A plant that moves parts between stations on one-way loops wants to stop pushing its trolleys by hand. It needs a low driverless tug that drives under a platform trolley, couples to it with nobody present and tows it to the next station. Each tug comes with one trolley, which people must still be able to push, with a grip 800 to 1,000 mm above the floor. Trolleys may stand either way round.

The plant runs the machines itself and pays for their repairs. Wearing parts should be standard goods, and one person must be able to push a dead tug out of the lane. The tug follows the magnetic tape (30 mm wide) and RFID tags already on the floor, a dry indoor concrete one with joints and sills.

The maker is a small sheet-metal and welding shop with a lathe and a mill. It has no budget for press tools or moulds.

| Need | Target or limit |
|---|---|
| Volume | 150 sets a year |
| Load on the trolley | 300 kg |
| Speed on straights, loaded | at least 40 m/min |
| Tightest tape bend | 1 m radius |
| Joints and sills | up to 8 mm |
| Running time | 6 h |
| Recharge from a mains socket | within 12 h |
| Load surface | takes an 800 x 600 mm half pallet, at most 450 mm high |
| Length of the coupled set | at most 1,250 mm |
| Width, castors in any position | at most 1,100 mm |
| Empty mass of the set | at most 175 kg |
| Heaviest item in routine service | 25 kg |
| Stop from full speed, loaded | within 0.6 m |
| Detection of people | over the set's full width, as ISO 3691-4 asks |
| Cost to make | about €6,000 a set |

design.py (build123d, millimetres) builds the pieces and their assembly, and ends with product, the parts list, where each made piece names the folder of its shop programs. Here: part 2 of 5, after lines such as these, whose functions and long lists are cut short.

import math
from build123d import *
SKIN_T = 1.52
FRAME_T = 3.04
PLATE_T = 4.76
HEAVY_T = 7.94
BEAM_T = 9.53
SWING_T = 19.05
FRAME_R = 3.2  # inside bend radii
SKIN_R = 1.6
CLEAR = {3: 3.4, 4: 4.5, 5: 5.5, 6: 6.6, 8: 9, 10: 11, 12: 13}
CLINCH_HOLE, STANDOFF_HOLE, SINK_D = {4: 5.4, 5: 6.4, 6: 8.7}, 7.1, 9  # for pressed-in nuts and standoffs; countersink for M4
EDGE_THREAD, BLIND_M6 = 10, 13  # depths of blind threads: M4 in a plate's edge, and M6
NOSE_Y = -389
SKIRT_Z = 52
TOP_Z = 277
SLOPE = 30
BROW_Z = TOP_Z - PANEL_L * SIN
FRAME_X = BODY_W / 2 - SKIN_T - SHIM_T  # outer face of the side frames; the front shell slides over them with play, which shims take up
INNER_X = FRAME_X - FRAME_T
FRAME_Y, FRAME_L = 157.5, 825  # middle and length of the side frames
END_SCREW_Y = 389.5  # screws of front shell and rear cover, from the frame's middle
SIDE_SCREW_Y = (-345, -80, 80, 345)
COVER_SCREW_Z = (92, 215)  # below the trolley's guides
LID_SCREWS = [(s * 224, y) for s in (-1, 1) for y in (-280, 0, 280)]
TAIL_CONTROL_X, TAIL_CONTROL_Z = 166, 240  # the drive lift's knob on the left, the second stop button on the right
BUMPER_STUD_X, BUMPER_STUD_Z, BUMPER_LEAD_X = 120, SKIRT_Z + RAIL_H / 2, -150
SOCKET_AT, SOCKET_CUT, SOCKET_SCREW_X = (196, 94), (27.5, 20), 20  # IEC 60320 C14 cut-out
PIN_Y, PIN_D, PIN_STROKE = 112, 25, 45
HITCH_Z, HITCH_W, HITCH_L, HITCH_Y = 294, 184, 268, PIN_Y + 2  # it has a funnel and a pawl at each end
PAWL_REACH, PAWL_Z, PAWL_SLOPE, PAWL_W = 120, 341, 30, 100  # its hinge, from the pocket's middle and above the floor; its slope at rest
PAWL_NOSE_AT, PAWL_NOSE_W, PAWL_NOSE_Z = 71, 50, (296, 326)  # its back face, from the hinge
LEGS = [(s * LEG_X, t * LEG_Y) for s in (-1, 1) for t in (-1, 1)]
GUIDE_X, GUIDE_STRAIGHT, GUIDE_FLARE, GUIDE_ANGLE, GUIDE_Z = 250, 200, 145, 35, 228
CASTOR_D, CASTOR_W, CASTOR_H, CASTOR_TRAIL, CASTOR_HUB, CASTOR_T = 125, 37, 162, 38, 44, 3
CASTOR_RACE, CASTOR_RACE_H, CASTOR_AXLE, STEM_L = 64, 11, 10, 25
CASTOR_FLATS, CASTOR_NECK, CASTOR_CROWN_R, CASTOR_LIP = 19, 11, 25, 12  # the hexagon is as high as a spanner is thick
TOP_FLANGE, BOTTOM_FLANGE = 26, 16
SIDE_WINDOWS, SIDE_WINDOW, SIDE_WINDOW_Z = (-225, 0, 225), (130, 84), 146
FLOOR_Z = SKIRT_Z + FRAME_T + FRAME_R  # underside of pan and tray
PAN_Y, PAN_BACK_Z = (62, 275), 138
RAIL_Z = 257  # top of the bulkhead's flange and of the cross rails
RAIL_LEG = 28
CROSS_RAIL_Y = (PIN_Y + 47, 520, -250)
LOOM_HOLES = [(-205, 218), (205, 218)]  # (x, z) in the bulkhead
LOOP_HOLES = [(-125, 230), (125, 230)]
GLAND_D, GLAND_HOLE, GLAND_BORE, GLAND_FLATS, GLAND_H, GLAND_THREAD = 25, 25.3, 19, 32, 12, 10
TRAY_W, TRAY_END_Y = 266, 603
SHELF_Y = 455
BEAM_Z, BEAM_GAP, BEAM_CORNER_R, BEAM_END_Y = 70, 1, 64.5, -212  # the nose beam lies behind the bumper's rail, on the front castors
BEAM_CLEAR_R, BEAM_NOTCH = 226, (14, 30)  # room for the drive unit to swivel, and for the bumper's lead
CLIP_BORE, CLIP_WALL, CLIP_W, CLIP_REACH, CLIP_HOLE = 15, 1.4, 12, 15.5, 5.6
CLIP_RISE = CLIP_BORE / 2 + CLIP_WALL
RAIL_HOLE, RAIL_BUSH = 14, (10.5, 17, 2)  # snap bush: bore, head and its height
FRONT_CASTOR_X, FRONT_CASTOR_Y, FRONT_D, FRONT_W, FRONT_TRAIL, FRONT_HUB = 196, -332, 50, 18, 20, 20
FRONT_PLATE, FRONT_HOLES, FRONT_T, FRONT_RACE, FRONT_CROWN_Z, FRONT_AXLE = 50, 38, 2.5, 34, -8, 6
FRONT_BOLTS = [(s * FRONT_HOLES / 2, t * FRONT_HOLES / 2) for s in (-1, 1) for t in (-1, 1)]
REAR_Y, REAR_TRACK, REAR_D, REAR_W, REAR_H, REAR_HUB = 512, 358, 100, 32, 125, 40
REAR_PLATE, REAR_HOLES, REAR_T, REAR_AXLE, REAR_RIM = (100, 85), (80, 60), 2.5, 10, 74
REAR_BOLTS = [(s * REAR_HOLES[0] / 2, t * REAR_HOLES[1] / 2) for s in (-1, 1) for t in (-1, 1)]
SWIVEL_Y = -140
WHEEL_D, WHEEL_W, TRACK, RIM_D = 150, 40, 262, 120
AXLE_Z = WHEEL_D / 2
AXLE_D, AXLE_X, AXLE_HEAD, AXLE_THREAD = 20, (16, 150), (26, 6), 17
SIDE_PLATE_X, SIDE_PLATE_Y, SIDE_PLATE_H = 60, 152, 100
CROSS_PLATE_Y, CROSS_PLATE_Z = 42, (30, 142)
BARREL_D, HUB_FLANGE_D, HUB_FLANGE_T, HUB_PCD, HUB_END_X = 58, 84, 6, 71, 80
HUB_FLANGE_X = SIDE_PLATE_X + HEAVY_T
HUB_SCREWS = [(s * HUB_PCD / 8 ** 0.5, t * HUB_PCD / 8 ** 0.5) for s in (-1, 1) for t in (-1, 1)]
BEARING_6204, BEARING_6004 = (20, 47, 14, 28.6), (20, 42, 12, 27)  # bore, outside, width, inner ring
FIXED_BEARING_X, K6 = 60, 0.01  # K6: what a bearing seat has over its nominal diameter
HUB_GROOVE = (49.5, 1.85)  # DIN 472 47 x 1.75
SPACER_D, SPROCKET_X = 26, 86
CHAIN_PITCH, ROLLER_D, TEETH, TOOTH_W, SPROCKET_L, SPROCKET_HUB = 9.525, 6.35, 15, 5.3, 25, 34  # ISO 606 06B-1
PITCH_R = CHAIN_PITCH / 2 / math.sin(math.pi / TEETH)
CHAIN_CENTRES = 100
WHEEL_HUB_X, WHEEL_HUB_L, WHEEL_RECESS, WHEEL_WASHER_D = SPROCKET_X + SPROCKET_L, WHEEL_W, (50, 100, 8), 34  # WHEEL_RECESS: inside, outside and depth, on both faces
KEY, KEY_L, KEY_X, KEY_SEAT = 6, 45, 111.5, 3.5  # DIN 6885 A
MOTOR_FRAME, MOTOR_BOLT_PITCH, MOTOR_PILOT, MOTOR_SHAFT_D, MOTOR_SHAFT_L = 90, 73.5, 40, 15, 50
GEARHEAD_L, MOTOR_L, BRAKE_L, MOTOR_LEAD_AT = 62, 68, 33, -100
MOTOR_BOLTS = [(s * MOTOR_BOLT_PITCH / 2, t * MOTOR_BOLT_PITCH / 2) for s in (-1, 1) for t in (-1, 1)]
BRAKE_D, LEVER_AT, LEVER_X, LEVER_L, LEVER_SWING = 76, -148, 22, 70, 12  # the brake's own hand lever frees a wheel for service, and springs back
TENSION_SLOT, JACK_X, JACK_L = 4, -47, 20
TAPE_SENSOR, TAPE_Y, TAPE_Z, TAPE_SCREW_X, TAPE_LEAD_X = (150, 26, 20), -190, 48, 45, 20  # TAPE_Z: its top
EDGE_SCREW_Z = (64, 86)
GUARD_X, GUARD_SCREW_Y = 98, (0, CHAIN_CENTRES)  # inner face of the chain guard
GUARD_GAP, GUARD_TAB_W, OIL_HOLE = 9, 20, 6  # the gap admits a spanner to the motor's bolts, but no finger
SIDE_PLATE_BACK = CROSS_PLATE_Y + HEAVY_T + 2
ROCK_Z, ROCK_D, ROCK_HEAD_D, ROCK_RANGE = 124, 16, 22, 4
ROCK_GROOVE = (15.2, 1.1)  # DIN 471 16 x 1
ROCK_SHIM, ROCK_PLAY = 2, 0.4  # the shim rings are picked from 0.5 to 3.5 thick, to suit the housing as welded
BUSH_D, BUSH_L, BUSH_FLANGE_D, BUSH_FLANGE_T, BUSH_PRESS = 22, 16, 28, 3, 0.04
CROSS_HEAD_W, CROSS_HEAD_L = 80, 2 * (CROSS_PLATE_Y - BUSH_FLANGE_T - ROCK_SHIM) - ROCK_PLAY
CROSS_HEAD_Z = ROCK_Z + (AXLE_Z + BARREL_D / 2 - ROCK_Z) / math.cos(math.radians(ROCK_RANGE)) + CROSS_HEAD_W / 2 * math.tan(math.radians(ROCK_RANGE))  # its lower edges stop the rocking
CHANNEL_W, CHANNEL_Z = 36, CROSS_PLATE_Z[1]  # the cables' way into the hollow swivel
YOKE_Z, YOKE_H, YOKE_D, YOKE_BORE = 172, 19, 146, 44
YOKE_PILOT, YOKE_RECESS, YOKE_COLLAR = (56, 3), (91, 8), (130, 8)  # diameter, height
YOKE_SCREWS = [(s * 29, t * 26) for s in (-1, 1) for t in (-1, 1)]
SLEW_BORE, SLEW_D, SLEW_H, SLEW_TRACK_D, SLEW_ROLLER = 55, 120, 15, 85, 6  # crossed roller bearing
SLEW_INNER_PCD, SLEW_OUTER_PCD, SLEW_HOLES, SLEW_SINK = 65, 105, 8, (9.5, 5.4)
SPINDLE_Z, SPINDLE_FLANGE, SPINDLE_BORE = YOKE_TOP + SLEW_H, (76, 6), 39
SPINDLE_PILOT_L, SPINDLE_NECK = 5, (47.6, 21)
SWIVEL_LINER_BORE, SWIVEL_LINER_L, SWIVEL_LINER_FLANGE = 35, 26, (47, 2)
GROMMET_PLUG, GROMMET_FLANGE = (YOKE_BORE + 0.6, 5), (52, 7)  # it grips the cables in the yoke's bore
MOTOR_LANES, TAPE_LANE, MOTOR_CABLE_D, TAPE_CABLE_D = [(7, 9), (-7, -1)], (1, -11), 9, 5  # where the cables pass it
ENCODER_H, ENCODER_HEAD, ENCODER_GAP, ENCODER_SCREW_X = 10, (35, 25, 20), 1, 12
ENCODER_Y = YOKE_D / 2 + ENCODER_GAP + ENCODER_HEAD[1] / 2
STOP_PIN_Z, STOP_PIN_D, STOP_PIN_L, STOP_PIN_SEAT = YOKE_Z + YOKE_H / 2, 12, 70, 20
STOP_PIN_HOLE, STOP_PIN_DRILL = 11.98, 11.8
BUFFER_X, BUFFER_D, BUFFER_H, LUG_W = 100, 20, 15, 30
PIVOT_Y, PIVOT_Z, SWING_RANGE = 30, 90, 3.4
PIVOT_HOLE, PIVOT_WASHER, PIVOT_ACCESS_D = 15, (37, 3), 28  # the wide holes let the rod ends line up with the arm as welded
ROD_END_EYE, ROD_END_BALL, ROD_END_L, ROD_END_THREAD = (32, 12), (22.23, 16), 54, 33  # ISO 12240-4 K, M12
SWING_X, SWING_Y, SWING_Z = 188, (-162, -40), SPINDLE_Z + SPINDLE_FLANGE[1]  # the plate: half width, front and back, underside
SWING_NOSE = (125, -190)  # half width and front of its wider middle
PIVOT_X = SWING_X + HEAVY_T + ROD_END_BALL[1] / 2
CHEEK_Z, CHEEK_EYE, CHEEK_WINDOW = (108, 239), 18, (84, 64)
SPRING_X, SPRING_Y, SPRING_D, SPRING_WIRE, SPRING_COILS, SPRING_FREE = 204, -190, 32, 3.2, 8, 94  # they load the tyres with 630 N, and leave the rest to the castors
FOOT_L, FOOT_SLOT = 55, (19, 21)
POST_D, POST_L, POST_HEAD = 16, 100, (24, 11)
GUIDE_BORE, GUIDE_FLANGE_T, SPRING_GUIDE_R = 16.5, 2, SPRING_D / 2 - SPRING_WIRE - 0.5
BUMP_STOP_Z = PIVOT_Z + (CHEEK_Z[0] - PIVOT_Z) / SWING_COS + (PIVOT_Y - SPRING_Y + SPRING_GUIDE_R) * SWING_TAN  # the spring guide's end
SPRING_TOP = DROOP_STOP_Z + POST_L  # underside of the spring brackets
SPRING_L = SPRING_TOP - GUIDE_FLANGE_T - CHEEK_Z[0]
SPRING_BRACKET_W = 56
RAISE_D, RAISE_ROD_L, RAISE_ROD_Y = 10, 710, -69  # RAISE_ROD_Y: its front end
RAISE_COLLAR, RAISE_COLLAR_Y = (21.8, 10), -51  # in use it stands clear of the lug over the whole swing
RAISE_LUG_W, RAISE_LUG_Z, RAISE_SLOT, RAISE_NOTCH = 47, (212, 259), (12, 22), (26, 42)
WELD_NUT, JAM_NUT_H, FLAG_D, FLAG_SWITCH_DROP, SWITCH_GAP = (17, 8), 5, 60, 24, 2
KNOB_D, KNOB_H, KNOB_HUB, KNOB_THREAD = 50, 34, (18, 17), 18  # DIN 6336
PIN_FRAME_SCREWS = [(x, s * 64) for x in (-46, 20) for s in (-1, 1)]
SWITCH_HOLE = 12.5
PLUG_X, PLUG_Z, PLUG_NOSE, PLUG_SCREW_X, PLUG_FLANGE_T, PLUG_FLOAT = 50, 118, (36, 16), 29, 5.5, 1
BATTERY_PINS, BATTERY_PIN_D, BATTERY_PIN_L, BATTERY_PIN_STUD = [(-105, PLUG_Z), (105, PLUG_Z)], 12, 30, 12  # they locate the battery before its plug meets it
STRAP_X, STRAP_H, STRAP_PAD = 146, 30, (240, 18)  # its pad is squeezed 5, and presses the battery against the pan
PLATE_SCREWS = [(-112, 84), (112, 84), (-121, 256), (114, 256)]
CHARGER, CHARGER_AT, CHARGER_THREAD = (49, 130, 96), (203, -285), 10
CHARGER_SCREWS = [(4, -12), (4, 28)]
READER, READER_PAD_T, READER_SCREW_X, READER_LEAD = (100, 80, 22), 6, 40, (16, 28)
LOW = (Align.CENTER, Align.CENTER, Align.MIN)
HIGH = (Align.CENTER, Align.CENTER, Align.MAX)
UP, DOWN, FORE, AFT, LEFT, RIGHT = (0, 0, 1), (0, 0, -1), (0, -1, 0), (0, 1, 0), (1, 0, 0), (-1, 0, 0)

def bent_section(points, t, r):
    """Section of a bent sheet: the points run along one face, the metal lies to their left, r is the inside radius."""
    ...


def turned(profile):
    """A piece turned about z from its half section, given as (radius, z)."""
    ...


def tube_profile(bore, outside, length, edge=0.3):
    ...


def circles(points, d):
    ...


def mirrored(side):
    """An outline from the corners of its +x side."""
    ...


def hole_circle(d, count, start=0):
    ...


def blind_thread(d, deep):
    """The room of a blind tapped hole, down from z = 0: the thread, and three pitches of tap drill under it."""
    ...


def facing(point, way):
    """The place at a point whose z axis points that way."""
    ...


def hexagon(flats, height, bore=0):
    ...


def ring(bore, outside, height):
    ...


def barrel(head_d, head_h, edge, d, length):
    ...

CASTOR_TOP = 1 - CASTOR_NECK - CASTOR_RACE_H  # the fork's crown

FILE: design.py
def make_castor_head():
    """Its hexagon seats on z = 0, with the stem above, and upper race and king pin below."""
    floor, race = CASTOR_TOP - CASTOR_T - 0.2, CASTOR_TOP + 0.52 * CASTOR_RACE_H
    with BuildPart() as head:
        add(Pos(0, 0, -CASTOR_NECK) * hexagon(CASTOR_FLATS, CASTOR_NECK))
        add(turned([(0, -CASTOR_NECK), (0.36 * CASTOR_RACE, -CASTOR_NECK), (0.46 * CASTOR_RACE, race), (6, race), (6, floor), (9, floor), (6, floor - 3), (0, floor - 3)]))
        add(turned([(0, 0), (6, 0), (6, STEM_L - 1), (5, STEM_L), (0, STEM_L)]))
    return head.part


def make_castor_fork():
    top, axle = CASTOR_TOP, CASTOR_D / 2 - CASTOR_H
    half = CASTOR_HUB / 2 + CASTOR_T
    with BuildPart() as fork:
        extrude(Plane.YZ * bent_section([(half, -CASTOR_H), (half, top), (-half, top), (-half, -CASTOR_H)], CASTOR_T, 4), CASTOR_D, both=True)
        with BuildSketch(Plane.XZ):
            Polygon((CASTOR_RACE / 2, top), (-2 * CASTOR_TRAIL, top), (-2 * CASTOR_TRAIL, top - 12), (-CASTOR_TRAIL - 13, axle), (-CASTOR_TRAIL + 11, axle - 7), (CASTOR_RACE / 2, top - 14), align=None)
            with Locations((-CASTOR_TRAIL, axle)):
                Circle(13)
        extrude(amount=CASTOR_D, both=True, mode=Mode.INTERSECT)
        with Locations((CASTOR_RACE / 2, 0, top - 1)):  # the crown's lip
            Box(CASTOR_T, CASTOR_HUB - 2, CASTOR_LIP - 1, align=(Align.MAX, Align.CENTER, Align.MAX))
        with Locations((0, 0, top)):  # lower race
            Cone(CASTOR_RACE / 2, 0.46 * CASTOR_RACE, 0.5 * CASTOR_RACE_H, align=LOW)
            Cylinder(6.1, 3 * CASTOR_RACE_H, mode=Mode.SUBTRACT)
        with Locations(facing((-CASTOR_TRAIL, 0, axle), AFT)):
            Cylinder(CASTOR_AXLE / 2, 2 * half)
        for side in (-1, 1):  # head and nut of the axle bolt
            add(facing((-CASTOR_TRAIL, side * half, axle), (0, side, 0)) * hexagon(16, 6.5))
    return fork.part


def make_castor_wheel():
    """About z. The crowned tread touches the floor in a small patch, and so swivels easily under load."""
    with BuildPart() as wheel:
        with BuildSketch(Plane.XZ):
            with Locations((CASTOR_D / 2 - CASTOR_CROWN_R, 0)):
                Circle(CASTOR_CROWN_R)
            Rectangle(CASTOR_D / 2 - CASTOR_CROWN_R, CASTOR_W, align=(Align.MIN, Align.CENTER))
            Rectangle(2 * CASTOR_D, CASTOR_W, mode=Mode.INTERSECT)
        revolve(axis=Axis.Z)
        with Locations((0, 0, -CASTOR_W / 2), (0, 0, CASTOR_W / 2)):
            Cylinder(0.35 * CASTOR_D, 0.6 * CASTOR_W, mode=Mode.SUBTRACT)
        Cylinder(11, CASTOR_HUB - 0.4)
        Cylinder(CASTOR_AXLE / 2 + 0.1, CASTOR_HUB, mode=Mode.SUBTRACT)
    return wheel.part


# ---------------------------------------------------------------- places

PANEL = Location((0, NOSE_Y, BROW_Z), (SLOPE, 0, 0))
CASTORS = [Location((x, y, CASTOR_H), (0, 0, 90)) for x, y in LEGS]
HITCH_ENDS = [Location((0, HITCH_Y, 0), (0, 0, turn)) for turn in (0, 180)]
PAWLS = [end * Location((0, PAWL_REACH, PAWL_Z), (PAWL_SLOPE, 0, 0)) for end in HITCH_ENDS]
PAWL_NOSES = [end * Location((0, PAWL_REACH - PAWL_NOSE_AT, 0), (90, 0, 0)) for end in HITCH_ENDS]
PAWL_RODS = [end * Location((0, PAWL_REACH, PAWL_Z), (0, 90, 0)) for end in HITCH_ENDS]
GUIDES = [Rot(0, 0, turn) * Pos(GUIDE_X, 0, GUIDE_Z) for turn in (0, 180)]
SIDES = [Location(Plane((s * FRAME_X, FRAME_Y, 0), (0, s, 0), (s, 0, 0))) for s in (1, -1)]


def on_panel(at, sheets=2):
    """On the sloped panel (one sheet) or on the face plate (two)."""
    return PANEL * Pos(*at, sheets * SKIN_T)


def under_panel(at, sheets=1):
    """Behind the sloped panel (no sheet) or behind the face plate (one)."""
    return on_panel(at, sheets) * Rot(180, 0, 0)


def on_face(at):
    return Location((at[0], NOSE_Y, at[1]), (90, 0, 0))


def behind_face(at, further=0):
    return Location((at[0], NOSE_Y + SKIN_T + further, at[1]), (-90, 0, 0))


def shifted(at, points):
    return [(at[0] + x, at[1] + y) for x, y in points]


SOCKET_SCREWS = shifted(SOCKET_AT, [(-SOCKET_SCREW_X, 0), (SOCKET_SCREW_X, 0)])


def placed(piece, places):
    return [place * piece for place in places]


# ---------------------------------------------------------------- frame

COVER_NUTS = [(x, z) for x in (-END_SCREW_Y, *SIDE_SCREW_Y, END_SCREW_Y) for z in COVER_SCREW_Z]
LID_NUTS = [(y, x - FRAME_X) for x, y in LID_SCREWS if x > 0]


def make_side_frame():
    """A channel along x, with y the height above the floor; its outer face lies on z = 0."""
    with BuildPart() as frame:
        extrude(Plane.YZ * bent_section([(TOP_Z, -TOP_FLANGE), (TOP_Z, 0), (SKIRT_Z, 0), (SKIRT_Z, -BOTTOM_FLANGE)], FRAME_T, FRAME_R), FRAME_L / 2, both=True)
        with BuildSketch():
            with Locations(*[(x, SIDE_WINDOW_Z) for x in SIDE_WINDOWS]):
                RectangleRounded(*SIDE_WINDOW, 15)
            add(circles(COVER_NUTS, CLINCH_HOLE[5]))
            add(circles([(s * (FRAME_Y - PIVOT_Y), PIVOT_Z) for s in (-1, 1)], PIVOT_ACCESS_D))
        extrude(amount=-FRAME_T, mode=Mode.SUBTRACT)
        extrude(Plane.XZ.offset(-TOP_Z) * circles(LID_NUTS, CLINCH_HOLE[5]), FRAME_T, mode=Mode.SUBTRACT)
    return frame.part


def make_equipment_pan():
    """Bulkhead, floor and back wall of the electrics bay in one."""
    front, back = PAN_Y
    with BuildPart() as pan:
        outline = [(front + FRAME_T - RAIL_LEG - 2, RAIL_Z - FRAME_T), (front, RAIL_Z - FRAME_T), (front, FLOOR_Z), (back, FLOOR_Z), (back, PAN_BACK_Z)]
        extrude(Plane.YZ * bent_section(outline, FRAME_T, FRAME_R), INNER_X, both=True)
        with BuildSketch(Plane.XZ.offset(-front)):
            add(circles(LOOM_HOLES + LOOP_HOLES, GLAND_HOLE))
            add(circles([(-PIVOT_X, PIVOT_Z), (PIVOT_X, PIVOT_Z)], PIVOT_HOLE))
            add(circles([(TAIL_CONTROL_X, TAIL_CONTROL_Z)], CLEAR[RAISE_D]))
            add(circles([(TAIL_CONTROL_X, TAIL_CONTROL_Z - FLAG_SWITCH_DROP)], SWITCH_HOLE))
        extrude(amount=-FRAME_T, mode=Mode.SUBTRACT)
        with BuildSketch(Plane.XZ.offset(-back)):
            add(circles(BATTERY_PINS, CLEAR[6]))
            with Locations((PLUG_X, PLUG_Z)):
                RectangleRounded(PLUG_NOSE[0] + 2 * PLUG_FLOAT, PLUG_NOSE[1] + 2 * PLUG_FLOAT, 2)
                with Locations((-PLUG_SCREW_X, 0), (PLUG_SCREW_X, 0)):
                    Circle(1.5)  # tapped M3
        extrude(amount=FRAME_T, mode=Mode.SUBTRACT)
        with BuildSketch(Plane.XY.offset(FLOOR_Z)):
            add(circles(PLATE_SCREWS, STANDOFF_HOLE))
            add(circles([(-READER_SCREW_X, PIN_Y), (READER_SCREW_X, PIN_Y)], 3))  # tapped M3
            add(circles(shifted((0, PIN_Y), [READER_LEAD]), 12))
        extrude(amount=FRAME_T, mode=Mode.SUBTRACT)
        extrude(Plane.XY.offset(RAIL_Z) * circles([(x, PIN_Y + y) for x, y in PIN_FRAME_SCREWS if y < 0], CLINCH_HOLE[6]), -FRAME_T, mode=Mode.SUBTRACT)
    return pan.part


def make_cross_rail():
    """An angle; its top lies on z = 0 and its upright leg's front on y = 0."""
    with BuildPart() as rail:
        extrude(Plane.YZ * bent_section([(RAIL_LEG + 2, 0), (0, 0), (0, -RAIL_LEG)], FRAME_T, FRAME_R), INNER_X, both=True)
        extrude(circles([(x, PIN_Y + y - CROSS_RAIL_Y[0]) for x, y in PIN_FRAME_SCREWS if y > 0], CLINCH_HOLE[6]), -FRAME_T, mode=Mode.SUBTRACT)
        extrude(Plane.XZ * circles([(s * TAIL_CONTROL_X, TAIL_CONTROL_Z - RAIL_Z) for s in (-1, 1)], RAIL_HOLE), -FRAME_T, mode=Mode.SUBTRACT)
    return rail.part


def make_rail_bush():
    """Its head seats on z = 0, and its barb snaps out behind the rail."""
    bore, head, high, r = RAIL_BUSH[0] / 2, RAIL_BUSH[1] / 2, RAIL_BUSH[2], RAIL_HOLE / 2 - 0.1
    barb = -FRAME_T - 0.2
    return turned([(bore, barb - 4), (r - 0.5, barb - 4), (r + 0.5, barb), (r, barb), (r, 0), (head, 0), (head, high), (bore + 1, high), (bore, high - 1)])


def make_battery_tray():
    x, high = TRAY_W / 2, REAR_H - FLOOR_Z
    with BuildPart() as tray:
        extrude(Plane.XZ * bent_section([(-x, high), (-x, 0), (x, 0), (x, high)], FRAME_T, FRAME_R), PAN_Y[1] - TRAY_END_Y)
    return tray.part


def make_castor_shelf():
    """Origin at the castor's middle; x points outward."""
    inner, outer = TRAY_W / 2 - FRAME_T - REAR_TRACK / 2, INNER_X - REAR_TRACK / 2
    front, back, frame_end = SHELF_Y - REAR_Y, TRAY_END_Y - REAR_Y, FRAME_Y + FRAME_L / 2 - REAR_Y
    with BuildPart() as shelf:
        with BuildSketch():
            Polygon((inner, front), (outer, front), (outer, frame_end), (inner + 30, back), (inner, back), align=None)
            add(circles([(y, x) for x, y in REAR_BOLTS], 8), mode=Mode.SUBTRACT)  # tapped M8
        extrude(amount=HEAVY_T / 2, both=True)
        add(facing((STRAP_X - REAR_TRACK / 2, back, 0), AFT) * blind_thread(4, EDGE_THREAD), mode=Mode.SUBTRACT)
    return shelf.part


def make_nose_beam():
    """It backs the bumper, and leads a knock round the drive unit into the side frames."""
    front = NOSE_Y + SKIN_T + BEAM_GAP
    with BuildPart() as beam:
        with BuildSketch():
            with Locations((0, front)):
                Rectangle(2 * INNER_X, BEAM_END_Y - front, align=(Align.CENTER, Align.MIN))
            fillet(vertices().group_by(Axis.Y)[0], BEAM_CORNER_R)
            with Locations((0, SWIVEL_Y)):
                Circle(BEAM_CLEAR_R, mode=Mode.SUBTRACT)
            with Locations((BUMPER_LEAD_X, front)):
                RectangleRounded(BEAM_NOTCH[0], 2 * BEAM_NOTCH[1], 5, mode=Mode.SUBTRACT)
            add(circles(shifted(CHARGER_AT, CHARGER_SCREWS), CLEAR[5]), mode=Mode.SUBTRACT)
            add(circles([p for s in (-1, 1) for p in shifted((s * FRONT_CASTOR_X, FRONT_CASTOR_Y), FRONT_BOLTS)], 5), mode=Mode.SUBTRACT)  # tapped M5
        extrude(amount=BEAM_T)
    return beam.part


def make_spring_bracket():
    """Origin on the spring's axis; x points outward."""
    r, root = SPRING_D / 2, INNER_X - SPRING_X
    with BuildPart() as bracket:
        with BuildSketch():
            Polygon((-r, -r), (0, -r), (root, -SPRING_BRACKET_W / 2), (root, SPRING_BRACKET_W / 2), (0, r), (-r, r), align=None)
            fillet(vertices().group_by(Axis.X)[0], 10)
            Circle(6, mode=Mode.SUBTRACT)  # tapped M12
        extrude(amount=BEAM_T)
    return bracket.part


def make_battery_strap():
    with BuildPart() as strap:
        with BuildSketch():
            RectangleRounded(2 * STRAP_X + 20, STRAP_H, 5)
            add(circles([(-STRAP_X, 0), (STRAP_X, 0)], CLEAR[4] + 0.5), mode=Mode.SUBTRACT)
        extrude(amount=PLATE_T)
    return strap.part


def make_battery_pad():
    with BuildPart() as pad:
        Box(STRAP_PAD[0], STRAP_H, STRAP_PAD[1], align=HIGH)
    return pad.part


def make_rear_castor_bracket():
    axle = REAR_D / 2 - REAR_H
    with BuildPart() as bracket:
        with BuildSketch():
            RectangleRounded(*REAR_PLATE, 8)
            add(circles(REAR_BOLTS, CLEAR[8]), mode=Mode.SUBTRACT)
        extrude(amount=-REAR_T)
        for side in (-1, 1):
            with BuildSketch(Plane.XZ.offset(side * REAR_HUB / 2)):
                with Locations((0, -REAR_T / 2)):
                    Rectangle(56, REAR_T)
                with Locations((0, axle)):
                    Circle(13)
                make_hull()
            extrude(amount=side * REAR_T)
            with BuildSketch(Plane.XZ.offset(side * (REAR_HUB / 2 + REAR_T))):  # head and nut of the axle bolt
                with Locations((0, axle)):
                    RegularPolygon(8, 6, major_radius=False)
            extrude(amount=side * 6)
        with Locations(facing((0, 0, axle), AFT)):
            Cylinder(REAR_AXLE / 2, REAR_HUB)
    return bracket.part


def make_rear_wheel():
    with BuildPart() as wheel:
        with Locations(facing((0, 0, REAR_D / 2 - REAR_H), AFT)):
            Cylinder(REAR_D / 2, REAR_W)
            fillet(wheel.edges().filter_by(GeomType.CIRCLE), 0.22 * REAR_W)
            Cylinder(REAR_RIM / 2, REAR_W, mode=Mode.SUBTRACT)
            Cylinder(REAR_RIM / 2, 0.4 * REAR_W)
            Cylinder(1.15 * REAR_AXLE, REAR_HUB - 0.4)
            Cylinder(REAR_AXLE / 2 + 0.1, REAR_HUB, mode=Mode.SUBTRACT)
    return wheel.part


def make_front_castor_plate():
    """Its top lies on z = 0, with upper race and king pin below."""
    race, floor = FRONT_CROWN_Z + 0.1, FRONT_CROWN_Z - FRONT_T - 0.1
    with BuildPart() as plate:
        with BuildSketch():
            RectangleRounded(FRONT_PLATE, FRONT_PLATE, 5)
            add(circles(FRONT_BOLTS, CLEAR[5]), mode=Mode.SUBTRACT)
        extrude(amount=-FRONT_T)
        add(turned([(0, floor - 2), (6, floor - 2), (8, floor), (5, floor), (5, race), (FRONT_RACE / 2, race), (FRONT_RACE / 2 - 2, -FRONT_T), (0, -FRONT_T)]))
    return plate.part


def make_front_castor_fork():
    axle = FRONT_D / 2 - BEAM_Z
    with BuildPart() as fork:
        with BuildSketch(Plane.XY.offset(FRONT_CROWN_Z)):
            Circle(FRONT_RACE / 2)
            Circle(5.1, mode=Mode.SUBTRACT)
        extrude(amount=-FRONT_T)
        for side in (-1, 1):
            with BuildSketch(Plane.XZ.offset(side * FRONT_HUB / 2)):
                Polygon((-11, FRONT_CROWN_Z - 1), (-FRONT_TRAIL - 6, axle + 2), (-FRONT_TRAIL + 4, axle - 5), (11, FRONT_CROWN_Z - 6), (11, FRONT_CROWN_Z - 1), align=None)
                with Locations((-FRONT_TRAIL, axle)):
                    Circle(7)
            extrude(amount=side * FRONT_T)
        with Locations(facing((-FRONT_TRAIL, 0, axle), AFT)):  # riveted axle
            Cylinder(FRONT_AXLE / 2, FRONT_HUB + 2 * FRONT_T + 2)
    return fork.part


def make_front_castor_wheel():
    """About z."""
    with BuildPart() as wheel:
        Cylinder(FRONT_D / 2, FRONT_W)
        fillet(wheel.edges().filter_by(GeomType.CIRCLE), 5)
        Cylinder(FRONT_AXLE, FRONT_HUB - 0.4)
        Cylinder(FRONT_AXLE / 2 + 0.1, FRONT_HUB, mode=Mode.SUBTRACT)
    return wheel.part


def make_cable_gland():
    with BuildPart() as gland:
        add(hexagon(GLAND_FLATS, GLAND_H))
        Cylinder(GLAND_D / 2, GLAND_THREAD, align=HIGH)
        Cylinder(GLAND_BORE / 2, 3 * GLAND_H, mode=Mode.SUBTRACT)
    return gland.part


def make_cable_clip():
    """Its seat lies on z = 0, round its screw; the cables pass along y."""
    with BuildPart() as clip:
        with BuildSketch(Plane.XZ):
            with Locations((-CLIP_REACH, 0)):
                Rectangle(CLIP_REACH + CLIP_W / 2, 2 * CLIP_WALL, align=(Align.MIN, Align.MIN))
            with Locations((-CLIP_REACH, CLIP_RISE)):
                Circle(CLIP_RISE)
                Circle(CLIP_BORE / 2, mode=Mode.SUBTRACT)
        extrude(amount=CLIP_W / 2, both=True)
        Cylinder(CLIP_HOLE / 2, 2 * CLIP_WALL, align=LOW, mode=Mode.SUBTRACT)
    return clip.part


# ---------------------------------------------------------------- drive unit


def make_drive_side_plate():
    """Origin on the axle, x toward the motor; slots let the motor tension its chain."""
    with BuildPart() as plate:
        with BuildSketch():
            with Locations((-SIDE_PLATE_BACK, 0)):
                RectangleRounded(SIDE_PLATE_BACK + SIDE_PLATE_Y, SIDE_PLATE_H, 3, align=(Align.MIN, Align.CENTER))
            Circle(BARREL_D / 2 + 0.2, mode=Mode.SUBTRACT)
            add(circles(HUB_SCREWS, 6), mode=Mode.SUBTRACT)  # tapped M6
            with Locations((CHAIN_CENTRES, 0)):
                SlotCenterToCenter(TENSION_SLOT, MOTOR_PILOT + 0.6, mode=Mode.SUBTRACT)
                with Locations(*MOTOR_BOLTS):
                    SlotCenterToCenter(TENSION_SLOT, CLEAR[8], mode=Mode.SUBTRACT)
        extrude(amount=HEAVY_T)
        for z in EDGE_SCREW_Z:
            add(facing((SIDE_PLATE_Y, z - AXLE_Z, HEAVY_T / 2), LEFT) * blind_thread(4, EDGE_THREAD), mode=Mode.SUBTRACT)
        for x in GUARD_SCREW_Y:
            add(facing((x, SIDE_PLATE_H / 2, HEAVY_T / 2), AFT) * blind_thread(4, EDGE_THREAD), mode=Mode.SUBTRACT)
    return plate.part


def make_chain_guard():
    """A shallow box over the chain, placed like the axle; two tabs of its upper rim are screwed onto the side plate's edge."""
    corner, y, rim = SKIN_R + SKIN_T + 0.3, SIDE_PLATE_H / 2 + SKIN_T, HUB_FLANGE_X + GUARD_GAP
    back, front, face = -SIDE_PLATE_BACK, SIDE_PLATE_Y - 1, GUARD_X + SKIN_T
    with BuildPart() as guard:
        extrude(Plane.YZ.offset(back + corner) * bent_section([(y, rim), (y, face), (SKIN_T - y, face), (SKIN_T - y, rim)], SKIN_T, SKIN_R), front - back - 2 * corner)
        extrude(Plane.XZ.offset(corner - y) * bent_section([(front, rim), (front, face), (back, face), (back, rim)], SKIN_T, SKIN_R), 2 * (y - corner) - SKIN_T)
        with Locations(*[(x, y, rim) for x in GUARD_SCREW_Y]):
            Box(GUARD_TAB_W, SKIN_T, rim - SIDE_PLATE_X + 2, align=(Align.CENTER, Align.MAX, Align.MAX))
        with BuildSketch(Plane.XY.offset(GUARD_X)):
            Circle(SPROCKET_HUB / 2 + 2)
            with Locations((CHAIN_CENTRES, 0)):
                SlotCenterToCenter(TENSION_SLOT, SPROCKET_HUB + 4)
        extrude(amount=SKIN_T, mode=Mode.SUBTRACT)
        with BuildSketch(Plane.XZ.offset(-y)):
            add(circles([(x, SIDE_PLATE_X + HEAVY_T / 2) for x in GUARD_SCREW_Y], CLEAR[4]))
            add(circles([(CHAIN_CENTRES, SPROCKET_X + TOOTH_W / 2)], OIL_HOLE))
        extrude(amount=SKIN_T, mode=Mode.SUBTRACT)
    return guard.part


def make_drive_cross_plate():
    """Origin on the rocking pin."""
    low, top, shoulder = CROSS_PLATE_Z[0] - ROCK_Z, CROSS_PLATE_Z[1] - ROCK_Z, AXLE_Z + SIDE_PLATE_H / 2 - 5 - ROCK_Z
    with BuildPart() as plate:
        with BuildSketch():
            side = [(SIDE_PLATE_X, low), (SIDE_PLATE_X, shoulder), (20, top)]
            Polygon(*mirrored(side), align=None)
            Circle(ROCK_D / 2, mode=Mode.SUBTRACT)  # reamed
            with Locations((0, AXLE_Z - ROCK_Z - 5)):
                RectangleRounded(70, 44, 12, mode=Mode.SUBTRACT)
            add(circles([(JACK_X, AXLE_Z - ROCK_Z)], 6), mode=Mode.SUBTRACT)  # tapped M6, for the screw that tensions the chain
        extrude(amount=HEAVY_T)
        add(facing((CLIP_REACH, top, HEAVY_T / 2), AFT) * blind_thread(4, EDGE_THREAD), mode=Mode.SUBTRACT)
    return plate.part

def hub_housing_profile():
    """The 6004 floats in the long bore; the 6204 lies between shoulder and circlip."""
    start, barrel_r, flange_r, flange = AXLE_X[0] - 2, BARREL_D / 2, HUB_FLANGE_D / 2, HUB_FLANGE_X + HUB_FLANGE_T
    small, large, groove = BEARING_6004[1] / 2, BEARING_6204[1] / 2, FIXED_BEARING_X + BEARING_6204[2]
    outside = [(barrel_r - 1, start), (barrel_r, start + 1), (barrel_r, HUB_FLANGE_X), (flange_r, HUB_FLANGE_X), (flange_r, flange), (barrel_r, flange), (barrel_r, HUB_END_X - 0.5), (barrel_r - 0.5, HUB_END_X)]
    inside = [(large + 0.5, HUB_END_X), (large, HUB_END_X - 0.5), (large, groove + HUB_GROOVE[1]), (HUB_GROOVE[0] / 2, groove + HUB_GROOVE[1]), (HUB_GROOVE[0] / 2, groove), (large, groove),
              (large, FIXED_BEARING_X), (small, FIXED_BEARING_X), (small, start + 0.5), (small + 0.5, start)]
    return outside + inside


def make_hub_housing():
    with BuildPart() as housing:
        add(turned(hub_housing_profile()))
        extrude(Plane.XY.offset(HUB_FLANGE_X) * circles(HUB_SCREWS, CLEAR[6]), HUB_FLANGE_T, mode=Mode.SUBTRACT)
    return housing.part


def axle_profile():
    r, slip, head, (start, end) = (AXLE_D + K6) / 2, AXLE_D / 2 - 0.015, AXLE_HEAD[0] / 2, AXLE_X
    step = FIXED_BEARING_X + BEARING_6204[2] + 1
    return [(0, start - AXLE_HEAD[1]), (head - 0.5, start - AXLE_HEAD[1]), (head, start - AXLE_HEAD[1] + 0.5), (head, start), (r, start), (r, step), (slip, step + 1), (slip, end - 1), (slip - 1, end), (0, end)]


def make_axle():
    with BuildPart() as axle:
        add(turned(axle_profile()))
        add(Pos(0, 0, AXLE_X[1]) * blind_thread(8, AXLE_THREAD), mode=Mode.SUBTRACT)
        with BuildSketch(Plane((0, AXLE_D / 2 - KEY_SEAT, KEY_X), (0, 0, 1), (0, 1, 0))):
            SlotOverall(KEY_L, KEY)
        extrude(amount=KEY, mode=Mode.SUBTRACT)
    return axle.part


INNER_SPACER = tube_profile(AXLE_D + 0.2, SPACER_D, FIXED_BEARING_X - AXLE_X[0] - BEARING_6004[2])
OUTER_SPACER = tube_profile(AXLE_D + 0.2, SPACER_D, SPROCKET_X - FIXED_BEARING_X - BEARING_6204[2])


def make_bearing_spacer():
    return turned(INNER_SPACER)


def make_sprocket_spacer():
    return turned(OUTER_SPACER)


def wheel_hub_profile():
    """The steel core of the bought drive wheel, as long as its tread is wide."""
    bore, rim, boss, recess, deep = AXLE_D / 2, RIM_D / 2, WHEEL_RECESS[0] / 2, WHEEL_RECESS[1] / 2, WHEEL_RECESS[2]
    return [(bore + 0.5, 0), (boss, 0), (boss, deep), (recess, deep), (recess, 0), (rim, 0), (rim, WHEEL_HUB_L), (recess, WHEEL_HUB_L), (recess, WHEEL_HUB_L - deep),
            (boss, WHEEL_HUB_L - deep), (boss, WHEEL_HUB_L), (bore + 0.5, WHEEL_HUB_L), (bore, WHEEL_HUB_L - 0.5), (bore, 0.5)]


KEYWAY_TOP = AXLE_D / 2 + 2.8  # DIN 6885


def make_wheel_hub():
    with BuildPart() as hub:
        add(turned(wheel_hub_profile()))
        Box(KEYWAY_TOP, KEY, WHEEL_HUB_L, align=(Align.MIN, Align.CENTER, Align.MIN), mode=Mode.SUBTRACT)
    return hub.part


def thick_washer(bore, outside):
    with BuildPart() as washer:
        with BuildSketch():
            Circle(outside / 2)
            Circle(bore / 2, mode=Mode.SUBTRACT)
        extrude(amount=PLATE_T)
    return washer.part


def make_wheel_washer():
    return thick_washer(CLEAR[8], WHEEL_WASHER_D)


def make_tyre():
    with BuildPart() as tyre:
        Cylinder(WHEEL_D / 2, WHEEL_W)
        fillet(tyre.edges().filter_by(GeomType.CIRCLE), 4)
        Cylinder(RIM_D / 2, WHEEL_W, mode=Mode.SUBTRACT)
    return tyre.part


def key(width, length):
    """Stands on y = 0 and lies along z."""
    with BuildPart() as piece:
        with BuildSketch(Plane((0, 0, 0), (0, 0, 1), (0, 1, 0))):
            SlotOverall(length, width)
        extrude(amount=width)
    return piece.part


def sprocket(bore, key_w, key_top, gap_at):
    """The teeth lie on z = 0; keyway and set screw point along y."""
    seat = 0.51 * ROLLER_D
    with BuildPart() as wheel:
        with BuildSketch(mode=Mode.PRIVATE) as gap:
            with Locations((PITCH_R, 0)):
                Circle(seat)
            Polygon((PITCH_R - 1.3, -2.95), (PITCH_R + 3, -4.9), (PITCH_R + 3, 4.9), (PITCH_R - 1.3, 2.95), align=None)
        with BuildSketch():
            Circle(PITCH_R + 1.9)
            with PolarLocations(0, TEETH, gap_at):
                add(gap.sketch, mode=Mode.SUBTRACT)
        extrude(amount=TOOTH_W)
        Cylinder(SPROCKET_HUB / 2, SPROCKET_L, align=LOW)
        Cylinder(bore / 2, SPROCKET_L, align=LOW, mode=Mode.SUBTRACT)
        Box(key_w, key_top, SPROCKET_L, align=(Align.CENTER, Align.MIN, Align.MIN), mode=Mode.SUBTRACT)
        with Locations(facing((0, 0, SET_SCREW_AT), AFT)):
            Cylinder(2.5, SPROCKET_HUB, align=LOW, mode=Mode.SUBTRACT)
    return wheel.part


SET_SCREW_AT = 16


def make_wheel_sprocket():
    return sprocket(AXLE_D, KEY, KEYWAY_TOP, 180)


def make_motor_sprocket():
    return sprocket(MOTOR_SHAFT_D, 5, MOTOR_SHAFT_D / 2 + 2.3, 0)


def make_chain():
    """36 pitches round two sprockets on the x axis."""
    wrap = [(PITCH_R * math.cos(a), PITCH_R * math.sin(a)) for a in (math.radians(84 + 360 / TEETH * k) for k in range(9))]
    (x0, y0), step = wrap[0], (CHAIN_CENTRES - 2 * wrap[0][0]) / 10
    half = wrap + [(x0 + step * k, -y0) for k in range(1, 10)]
    pins = half + [(CHAIN_CENTRES - x, -y) for x, y in half]
    with BuildPart() as chain:
        with BuildSketch(mode=Mode.PRIVATE) as plates:
            with Locations((CHAIN_CENTRES / 2, 0)):
                SlotCenterToCenter(CHAIN_CENTRES, 2 * PITCH_R + 8)
                SlotCenterToCenter(CHAIN_CENTRES, 2 * PITCH_R - 8, mode=Mode.SUBTRACT)
        for side in (-1, 1):
            extrude(Plane.XY.offset(side * 2.86) * plates.sketch, side * 2.5, dir=(0, 0, 1))
        extrude(circles(pins, ROLLER_D), 2.86, both=True)
        extrude(circles(pins, 3.28), 6.75, both=True)
    return chain.part


def make_brake_lever():
    """A stirrup over the brake, on two pins along x."""
    r = BRAKE_D / 2 + 1
    with BuildPart() as lever:
        with BuildSketch():
            with Locations((0, 3)):
                Circle(r + 4)
            with Locations((0, -5)):
                Rectangle(3 * r, r + 4, align=(Align.CENTER, Align.MAX), mode=Mode.SUBTRACT)
            with Locations((LEVER_X, LEVER_L)):
                Circle(6)
                Rectangle(12, LEVER_L - BRAKE_D / 2 + 6, align=(Align.CENTER, Align.MAX))
            with Locations((0, 3)):
                Circle(r, mode=Mode.SUBTRACT)
        extrude(amount=4, both=True)
        with Locations(facing((r - 6, 0, 0), LEFT), facing((6 - r, 0, 0), RIGHT)):
            Cylinder(3, 8, align=LOW)
    return lever.part


def make_gearmotor():
    """Gearhead, brushless motor and brake; the mounting face lies on z = 0."""
    with BuildPart() as motor:
        with BuildSketch():
            RectangleRounded(MOTOR_FRAME, MOTOR_FRAME, 8)
        extrude(amount=-GEARHEAD_L)
        with BuildSketch(Plane.XY.offset(-GEARHEAD_L)):
            Rectangle(MOTOR_FRAME - 4, MOTOR_FRAME - 4)
            chamfer(vertices(), 14)
        extrude(amount=-MOTOR_L)
        with Locations((0, 0, -GEARHEAD_L - MOTOR_L)):
            Cylinder(BRAKE_D / 2, BRAKE_L, align=HIGH)
        with Locations(facing((0, 0, LEVER_AT), LEFT)):
            Cylinder(3.05, BRAKE_D, mode=Mode.SUBTRACT)
        Cylinder(MOTOR_PILOT / 2, 5, align=LOW)
        with Locations(facing((0, 0, MOTOR_LEAD_AT), AFT)):  # cable gland
            Cylinder(8, MOTOR_FRAME / 2 + 3, align=LOW)
        Cylinder(MOTOR_SHAFT_D / 2 + 0.05, 80, mode=Mode.SUBTRACT)
        extrude(circles(MOTOR_BOLTS, 8), -16, mode=Mode.SUBTRACT)
    return motor.part


MOTOR_KEY_AT = SPROCKET_X + SPROCKET_L / 2 - SIDE_PLATE_X - 2


def make_gearmotor_shaft():
    with BuildPart() as shaft:
        add(turned([(0, -39.9), (MOTOR_SHAFT_D / 2, -39.9), (MOTOR_SHAFT_D / 2, MOTOR_SHAFT_L - 0.6), (MOTOR_SHAFT_D / 2 - 0.6, MOTOR_SHAFT_L), (0, MOTOR_SHAFT_L)]))
        add(Pos(0, MOTOR_SHAFT_D / 2 - 3, MOTOR_KEY_AT) * key(5, 20), mode=Mode.SUBTRACT)
    return shaft.part


def set_screw(d, length):
    with BuildPart() as screw:
        add(turned([(0, -length), (0.38 * d, -length), (d / 2, 0.12 * d - length), (d / 2, 0), (0, 0)]))
        with BuildSketch():
            RegularPolygon(d / 4, 6, major_radius=False)
        extrude(amount=-0.4 * length, mode=Mode.SUBTRACT)
    return screw.part


def inner_ring(size):
    return ring(size[0], size[3], size[2])


def outer_ring(size):
    return turned(tube_profile(size[3] + 0.2, size[1], size[2]))


def circlip(bore, outside, thick):
    with BuildPart() as clip:
        with BuildSketch():
            Circle(outside / 2)
            Circle(bore / 2, mode=Mode.SUBTRACT)
            Rectangle(outside, 0.14 * bore, align=(Align.MIN, Align.CENTER), mode=Mode.SUBTRACT)
        extrude(amount=thick)
    return clip.part


def make_tape_sensor_bracket():
    """An arm that holds the sensor well ahead of the motor's field; origin on the floor under the swivel."""
    half, ear, top = TAPE_SENSOR[0] / 2, -SIDE_PLATE_X - HEAVY_T / 2, EDGE_SCREW_Z[1] + 10
    with BuildPart() as bracket:
        extrude(Plane.YZ * bent_section([(TAPE_Y - TAPE_SENSOR[1] / 2, TAPE_Z), (-SIDE_PLATE_Y, TAPE_Z), (-SIDE_PLATE_Y, top)], FRAME_T, FRAME_R), half, both=True)
        with BuildSketch(Plane.XZ.offset(SIDE_PLATE_Y)):
            Polygon((ear + 12, top), (0, TAPE_Z + 20), (half, TAPE_Z + 20), (half, top), align=None)
            add(circles([(ear, z) for z in EDGE_SCREW_Z], CLEAR[4]))
        extrude(amount=FRAME_T, mode=Mode.SUBTRACT)
        with BuildSketch(Plane.XY.offset(TAPE_Z)):
            add(circles([(-TAPE_SCREW_X, TAPE_Y), (TAPE_SCREW_X, TAPE_Y)], CLINCH_HOLE[4]))
            add(circles([(TAPE_LEAD_X, TAPE_Y)], 14))
        extrude(amount=FRAME_T, mode=Mode.SUBTRACT)
    return bracket.part


def make_tape_sensor():
    with BuildPart() as sensor:
        Box(*TAPE_SENSOR, align=LOW)
        fillet(sensor.edges().filter_by(Axis.Z), 2)
        with Locations((-TAPE_SCREW_X, 0, TAPE_SENSOR[2]), (TAPE_SCREW_X, 0, TAPE_SENSOR[2])):
            CounterBoreHole(CLEAR[4] / 2, 4, 6)
    return sensor.part


# ---------------------------------------------------------------- rocking pin, swivel and swing arm

ROCK_HALF = CROSS_PLATE_Y + HEAVY_T + ROCK_SHIM + 0.3
SLEW_INNER_SCREWS, SLEW_OUTER_SCREWS = (hole_circle(d, SLEW_HOLES, 180 / SLEW_HOLES) for d in (SLEW_INNER_PCD, SLEW_OUTER_PCD))
ENCODER_SCREWS = [(-ENCODER_SCREW_X, 0), (ENCODER_SCREW_X, 0)]


def rocking_pin_profile():
    r, root, end = ROCK_D / 2 - 0.02, ROCK_GROOVE[0] / 2, ROCK_HALF + ROCK_GROOVE[1] + 1.5
    rim, head, groove = ROCK_HEAD_D / 2, -CROSS_PLATE_Y - HEAVY_T, ROCK_HALF + ROCK_GROOVE[1]
    return [(0, head - 2.5), (rim - 0.5, head - 2.5), (rim, head - 2), (rim, head), (r, head), (r, ROCK_HALF), (root, ROCK_HALF), (root, groove), (r, groove), (r, end - 0.5), (r - 0.5, end), (0, end)]


def make_rocking_pin():
    return turned(rocking_pin_profile())


def make_bush():
    """Its flange's seat lies on z = 0, its sleeve below."""
    a, b, c = ROCK_D / 2 + 0.01, (BUSH_D + BUSH_PRESS) / 2, BUSH_FLANGE_D / 2
    return turned([(a, BUSH_FLANGE_T - BUSH_L), (b - 0.4, BUSH_FLANGE_T - BUSH_L), (b, BUSH_FLANGE_T - BUSH_L + 0.4), (b, 0), (c, 0), (c, BUSH_FLANGE_T), (a, BUSH_FLANGE_T)])


def cross_head_outline():
    with BuildSketch() as outline:
        RectangleRounded(CROSS_HEAD_W, CROSS_HEAD_L, 5)
    return outline.sketch


def make_cross_head():
    """Origin on the rocking axis."""
    top = YOKE_Z - ROCK_Z
    with BuildPart() as head:
        extrude(Plane.XY.offset(top) * cross_head_outline(), CROSS_HEAD_Z - YOKE_Z)
        with Locations((0, 0, top)):
            Box(CHANNEL_W, CROSS_HEAD_L, YOKE_Z - CHANNEL_Z, align=HIGH, mode=Mode.SUBTRACT)
            Cylinder(YOKE_PILOT[0] / 2, YOKE_PILOT[1] + 0.5, align=HIGH, mode=Mode.SUBTRACT)
            with Locations(*YOKE_SCREWS):
                add(blind_thread(6, BLIND_M6), mode=Mode.SUBTRACT)
        with Locations(facing((0, 0, 0), AFT)):
            Cylinder(BUSH_D / 2, CROSS_HEAD_L, mode=Mode.SUBTRACT)
    return head.part


def yoke_profile():
    """The bearing's outer ring seats in the collar, and the encoder's ring is bonded over it with retaining compound."""
    bore, pilot, r, recess, seat, collar = YOKE_BORE / 2, YOKE_PILOT[0] / 2 - 0.05, YOKE_D / 2, YOKE_RECESS[0] / 2, SLEW_D / 2 + 0.015, YOKE_COLLAR[0] / 2 - 0.05
    low, floor, top = -YOKE_PILOT[1], YOKE_H - YOKE_RECESS[1], YOKE_H + YOKE_COLLAR[1]
    outside = [(pilot - 0.5, low), (pilot, low + 0.5), (pilot, 0), (r - 0.5, 0), (r, 0.5), (r, YOKE_H), (collar, YOKE_H), (collar, top - 0.5), (collar - 0.5, top)]
    inside = [(seat + 0.5, top), (seat, top - 0.5), (seat, YOKE_H), (recess, YOKE_H), (recess, floor), (bore + 1, floor), (bore, floor - 1), (bore, low + 1), (bore + 1, low)]
    return outside + inside


def make_yoke():
    reamed, drilled, floor = STOP_PIN_HOLE / 2, STOP_PIN_DRILL / 2, STOP_PIN_SEAT + 0.5
    seat = [(0, 0), (reamed, 0), (reamed, -STOP_PIN_SEAT), (drilled, -STOP_PIN_SEAT), (drilled, -floor), (0, -floor - 0.6 * drilled)]
    with BuildPart() as yoke:
        add(turned(yoke_profile()))
        extrude(circles(YOKE_SCREWS, CLEAR[6]), YOKE_H, mode=Mode.SUBTRACT)
        extrude(circles(SLEW_OUTER_SCREWS, 5), YOKE_H, mode=Mode.SUBTRACT)  # tapped M5
        add(facing((0, YOKE_D / 2, STOP_PIN_Z - YOKE_Z), AFT) * turned(seat), mode=Mode.SUBTRACT)
    return yoke.part


def make_swivel_bearing_outer_ring():
    r, track, vee, middle = SLEW_D / 2, SLEW_TRACK_D / 2 + 0.25, SLEW_ROLLER / 2 ** 0.5, SLEW_H / 2
    with BuildPart() as outer:
        add(turned([(track, 0), (r - 0.75, 0), (r, 0.75), (r, SLEW_H - 0.75), (r - 0.75, SLEW_H), (track, SLEW_H), (track, middle + vee), (track + vee, middle), (track, middle - vee)]))
        with Locations(*[(x, y, SLEW_H) for x, y in SLEW_OUTER_SCREWS]):
            CounterBoreHole(CLEAR[5] / 2, SLEW_SINK[0] / 2, SLEW_SINK[1])
    return outer.part


def make_swivel_bearing_inner_ring():
    r, track, vee, middle = SLEW_BORE / 2, SLEW_TRACK_D / 2, SLEW_ROLLER / 2 ** 0.5, SLEW_H / 2
    ridge = [(track - 0.25, middle - vee), (track, middle - vee), (track + vee, middle), (track, middle + vee), (track - 0.25, middle + vee)]
    with BuildPart() as inner:
        add(turned([(r, 0.75), (r + 0.75, 0), (track - 0.25, 0), *ridge, (track - 0.25, SLEW_H), (r + 0.75, SLEW_H), (r, SLEW_H - 0.75)]))
        extrude(circles(SLEW_INNER_SCREWS, 5), SLEW_H, mode=Mode.SUBTRACT)
    return inner.part


def spindle_profile():
    """z = 0 is the bearing's top. It centres the inner ring under the swing plate, and the cables rise through it."""
    bore, pilot, flange, neck = SPINDLE_BORE / 2, SLEW_BORE / 2 - 0.01, SPINDLE_FLANGE[0] / 2, SPINDLE_NECK[0] / 2
    low, seat, top = -SPINDLE_PILOT_L, SPINDLE_FLANGE[1], SPINDLE_FLANGE[1] + SPINDLE_NECK[1]
    return [(bore + 1.5, low), (pilot - 0.5, low), (pilot, low + 0.5), (pilot, 0), (flange, 0), (flange, seat), (neck, seat), (neck, top - 1), (neck - 1, top), (bore + 1.5, top), (bore, top - 1.5), (bore, low + 1.5)]


def make_spindle():
    with BuildPart() as spindle:
        add(turned(spindle_profile()))
        extrude(circles(SLEW_INNER_SCREWS, CLEAR[5]), SPINDLE_FLANGE[1], mode=Mode.SUBTRACT)
    return spindle.part


def make_swivel_liner():
    """Its flange seats on z = 0; it keeps the cables off the steel."""
    a, b, c, t = SWIVEL_LINER_BORE / 2, (SPINDLE_BORE + BUSH_PRESS) / 2, SWIVEL_LINER_FLANGE[0] / 2, SWIVEL_LINER_FLANGE[1]
    low = t - SWIVEL_LINER_L
    return turned([(a + 0.5, low), (b - 0.8, low), (b, low + 0.8), (b, 0), (c, 0), (c, t), (a + 1.5, t), (a, t - 2), (a, low + 0.5)])


def make_swivel_grommet():
    """Its flange seats on z = 0."""
    with BuildPart() as grommet:
        Cylinder(GROMMET_FLANGE[0] / 2, GROMMET_FLANGE[1], align=LOW)
        Cylinder(GROMMET_PLUG[0] / 2, GROMMET_PLUG[1], align=HIGH)
        extrude(circles(MOTOR_LANES, MOTOR_CABLE_D) + circles([TAPE_LANE], TAPE_CABLE_D), GROMMET_FLANGE[1], both=True, mode=Mode.SUBTRACT)
    return grommet.part


def make_encoder_ring():
    return turned(tube_profile(YOKE_COLLAR[0], YOKE_D, ENCODER_H, 0.5))


def make_encoder_head():
    """Its seat lies on z = 0, its case below."""
    with BuildPart() as head:
        with BuildSketch():
            RectangleRounded(*ENCODER_HEAD[:2], 2)
        extrude(amount=-ENCODER_HEAD[2])
        extrude(circles(ENCODER_SCREWS, 4), -9, mode=Mode.SUBTRACT)
    return head.part


def make_swing_plate():
    """Origin on the swivel's axis. It is thick, as its weight gives the tyres their grip."""
    (front, back), nose = (y - SWIVEL_Y for y in SWING_Y), SWING_NOSE[1] - SWIVEL_Y
    with BuildPart() as plate:
        with BuildSketch():
            side = [(SWING_NOSE[0], nose), (SWING_NOSE[0] + front - nose, front), (SWING_X, front), (SWING_X, back)]
            Polygon(*mirrored(side), align=None)
            fillet(vertices().filter_by_position(Axis.X, 1 - SWING_X, SWING_X - 1), 20)
            Circle(SPINDLE_NECK[0] / 2 + 0.2, mode=Mode.SUBTRACT)
            add(circles(SLEW_INNER_SCREWS, CLEAR[5]), mode=Mode.SUBTRACT)
            add(circles(shifted((0, ENCODER_Y), ENCODER_SCREWS), CLEAR[4]), mode=Mode.SUBTRACT)
            with Locations((TAIL_CONTROL_X, back)):  # room for the drive lift's collar
                RectangleRounded(RAISE_NOTCH[0], 2 * RAISE_NOTCH[1], 6, mode=Mode.SUBTRACT)
        extrude(amount=SWING_T)
    return plate.part


def make_swing_cheek():
    """Flat, with x along the vehicle and y the height above the floor."""
    (front, back), (low, top), eye = SWING_Y, CHEEK_Z, CHEEK_EYE
    with BuildPart() as cheek:
        with BuildSketch():
            Polygon((front, low), (PIVOT_Y - 3 * eye, low), (PIVOT_Y - eye, PIVOT_Z - eye), (PIVOT_Y + eye, PIVOT_Z - eye), (PIVOT_Y + eye, PIVOT_Z + eye / 2), (back + 6, top), (front, top), align=None)
            fillet(vertices().filter_by_position(Axis.X, front + 1, PIVOT_Y + eye), 10)
            with Locations(((front + back) / 2, (low + SWING_Z) / 2)):
                RectangleRounded(*CHEEK_WINDOW, 15, mode=Mode.SUBTRACT)
            add(circles([(PIVOT_Y, PIVOT_Z)], 12), mode=Mode.SUBTRACT)  # tapped M12
        extrude(amount=HEAVY_T)
    return cheek.part


def make_spring_foot():
    """Origin on the spring's axis; the post passes its slot without touching."""
    with BuildPart() as foot:
        with BuildSketch():
            Rectangle(SPRING_D, FOOT_L, align=(Align.CENTER, Align.MIN))
            RectangleRounded(SPRING_D, SPRING_D + 4, 8)
            SlotOverall(FOOT_SLOT[1], FOOT_SLOT[0], rotation=90, mode=Mode.SUBTRACT)
        extrude(amount=HEAVY_T)
    return foot.part


def make_stop_lug():
    with BuildPart() as lug:
        with BuildSketch():
            with Locations((0, SWING_Z - STOP_PIN_Z)):
                Rectangle(LUG_W, SWING_Z - STOP_PIN_Z + LUG_W / 2, align=(Align.CENTER, Align.MAX))
            fillet(vertices().group_by(Axis.Y)[0], 6)
            Circle(3, mode=Mode.SUBTRACT)  # tapped M6
        extrude(amount=HEAVY_T)
    return lug.part


def make_rod_end():
    """Its ball's middle is the origin, and its stud points to -z."""
    (eye, width), neck = ROD_END_EYE, ROD_END_THREAD - ROD_END_L
    with BuildPart() as body:
        with Locations(facing((0, 0, 0), AFT)):
            Cylinder(eye / 2, width)
        fillet(body.edges().filter_by(GeomType.CIRCLE), 1.8)
        add(turned([(0, -ROD_END_L), (4.8, -ROD_END_L), (6, 1.75 - ROD_END_L), (6, neck), (6.7, neck + 3), (6.9, 2.5 - eye / 2), (0, 2.5 - eye / 2)]))
        Sphere(ROD_END_BALL[0] / 2 + 0.03, mode=Mode.SUBTRACT)
    return body.part


def make_rod_end_ball():
    d, width = ROD_END_BALL
    with BuildPart() as ball:
        Sphere(d / 2)
        Box(d + 1, width, d + 1, mode=Mode.INTERSECT)
        with Locations(facing((0, 0, 0), AFT)):
            Cylinder(6, width, mode=Mode.SUBTRACT)
    return ball.part


def make_guide_post():
    """A shoulder screw to ISO 7379; the shoulder's end lies on z = 0. Its head ends the swing arm's drop."""
    r, head, top = POST_D / 2 - 0.015, POST_HEAD[0] / 2, POST_L + POST_HEAD[1]
    with BuildPart() as screw:
        add(turned([(0, -18), (5.2, -18), (6, -17.2), (6, 0), (r - 0.3, 0), (r, 0.3), (r, POST_L), (head, POST_L), (head, top - 1), (head - 1, top), (0, top)]))
        with BuildSketch(Plane.XY.offset(top)):
            RegularPolygon(4, 6, major_radius=False)
        extrude(amount=-6.6, mode=Mode.SUBTRACT)
    return screw.part


def spring_guide_profile():
    """The spring presses on its flange; its other end stops the swing arm's rise."""
    bore, r, length = GUIDE_BORE / 2, SPRING_GUIDE_R, SPRING_TOP - BUMP_STOP_Z
    return [(bore, 0), (SPRING_D / 2, 0), (SPRING_D / 2, GUIDE_FLANGE_T), (r, GUIDE_FLANGE_T), (r, length - 0.5), (r - 0.5, length), (bore, length)]


def make_spring_guide():
    return turned(spring_guide_profile())


def make_suspension_spring():
    return ring(SPRING_D - 2 * SPRING_WIRE, SPRING_D, SPRING_L)


def make_swivel_stop_pin():
    r = STOP_PIN_D / 2
    return turned([(0, 0), (r - 1.2, 0), (r, 1.2), (r, STOP_PIN_L - 1.2), (r - 1.2, STOP_PIN_L), (0, STOP_PIN_L)])


def make_buffer():
    return barrel(BUFFER_D, BUFFER_H, 2, 6, 10)


def make_inductive_switch():
    """Its sensing face lies on z = 0."""
    return turned([(0, 0), (5.4, 0), (6, -0.6), (6, -36), (4, -36), (4, -40), (0, -40)])


# ---------------------------------------------------------------- drive lift


def make_lift_lug():
    """Flat, with x across the vehicle and y the height above the floor; the rod passes its slot without touching."""
    low, top = RAISE_LUG_Z
    with BuildPart() as lug:
        with BuildSketch():
            with Locations((SWING_X, low)):
                Rectangle(RAISE_LUG_W, top - low, align=(Align.MAX, Align.MIN))
            fillet(vertices().group_by(Axis.Y)[-1], 8)
            with Locations((TAIL_CONTROL_X, TAIL_CONTROL_Z)):
                SlotOverall(RAISE_SLOT[1], RAISE_SLOT[0], rotation=90, mode=Mode.SUBTRACT)
        extrude(amount=HEAVY_T)
    return lug.part


def make_lift_rod():
    r = RAISE_D / 2
    return turned([(0, -RAISE_ROD_L), (r - 0.6, -RAISE_ROD_L), (r, 0.6 - RAISE_ROD_L), (r, 0), (0, 0)])


def make_lift_collar():
    """A flange nut."""
    r, bore = RAISE_COLLAR[0] / 2, RAISE_D / 2
    with BuildPart() as collar:
        add(hexagon(15, RAISE_COLLAR[1], RAISE_D))
        add(turned([(bore, 0), (r, 0), (r, 1.5), (7.5, 3), (bore, 3)]))
    return collar.part


def make_lift_flag():
    """An inductive switch sees it only while the rod is screwed right home."""
    return thick_washer(CLEAR[RAISE_D], FLAG_D)


def make_lift_knob():
    """Its hub's face lies on z = 0."""
    with BuildPart() as knob:
        with BuildSketch(Plane.XY.offset(KNOB_HUB[1])):
            Circle(KNOB_D / 2)
            with PolarLocations(0.56 * KNOB_D, 7):
                Circle(0.15 * KNOB_D, mode=Mode.SUBTRACT)
            fillet(vertices(), 3)
        extrude(amount=KNOB_H - KNOB_HUB[1])
        fillet(knob.edges().group_by(Axis.Z)[-1], 2)
        Cylinder(KNOB_HUB[0] / 2, KNOB_HUB[1], align=LOW)
        Cylinder(RAISE_D / 2, KNOB_THREAD + 2, align=LOW, mode=Mode.SUBTRACT)
    return knob.part
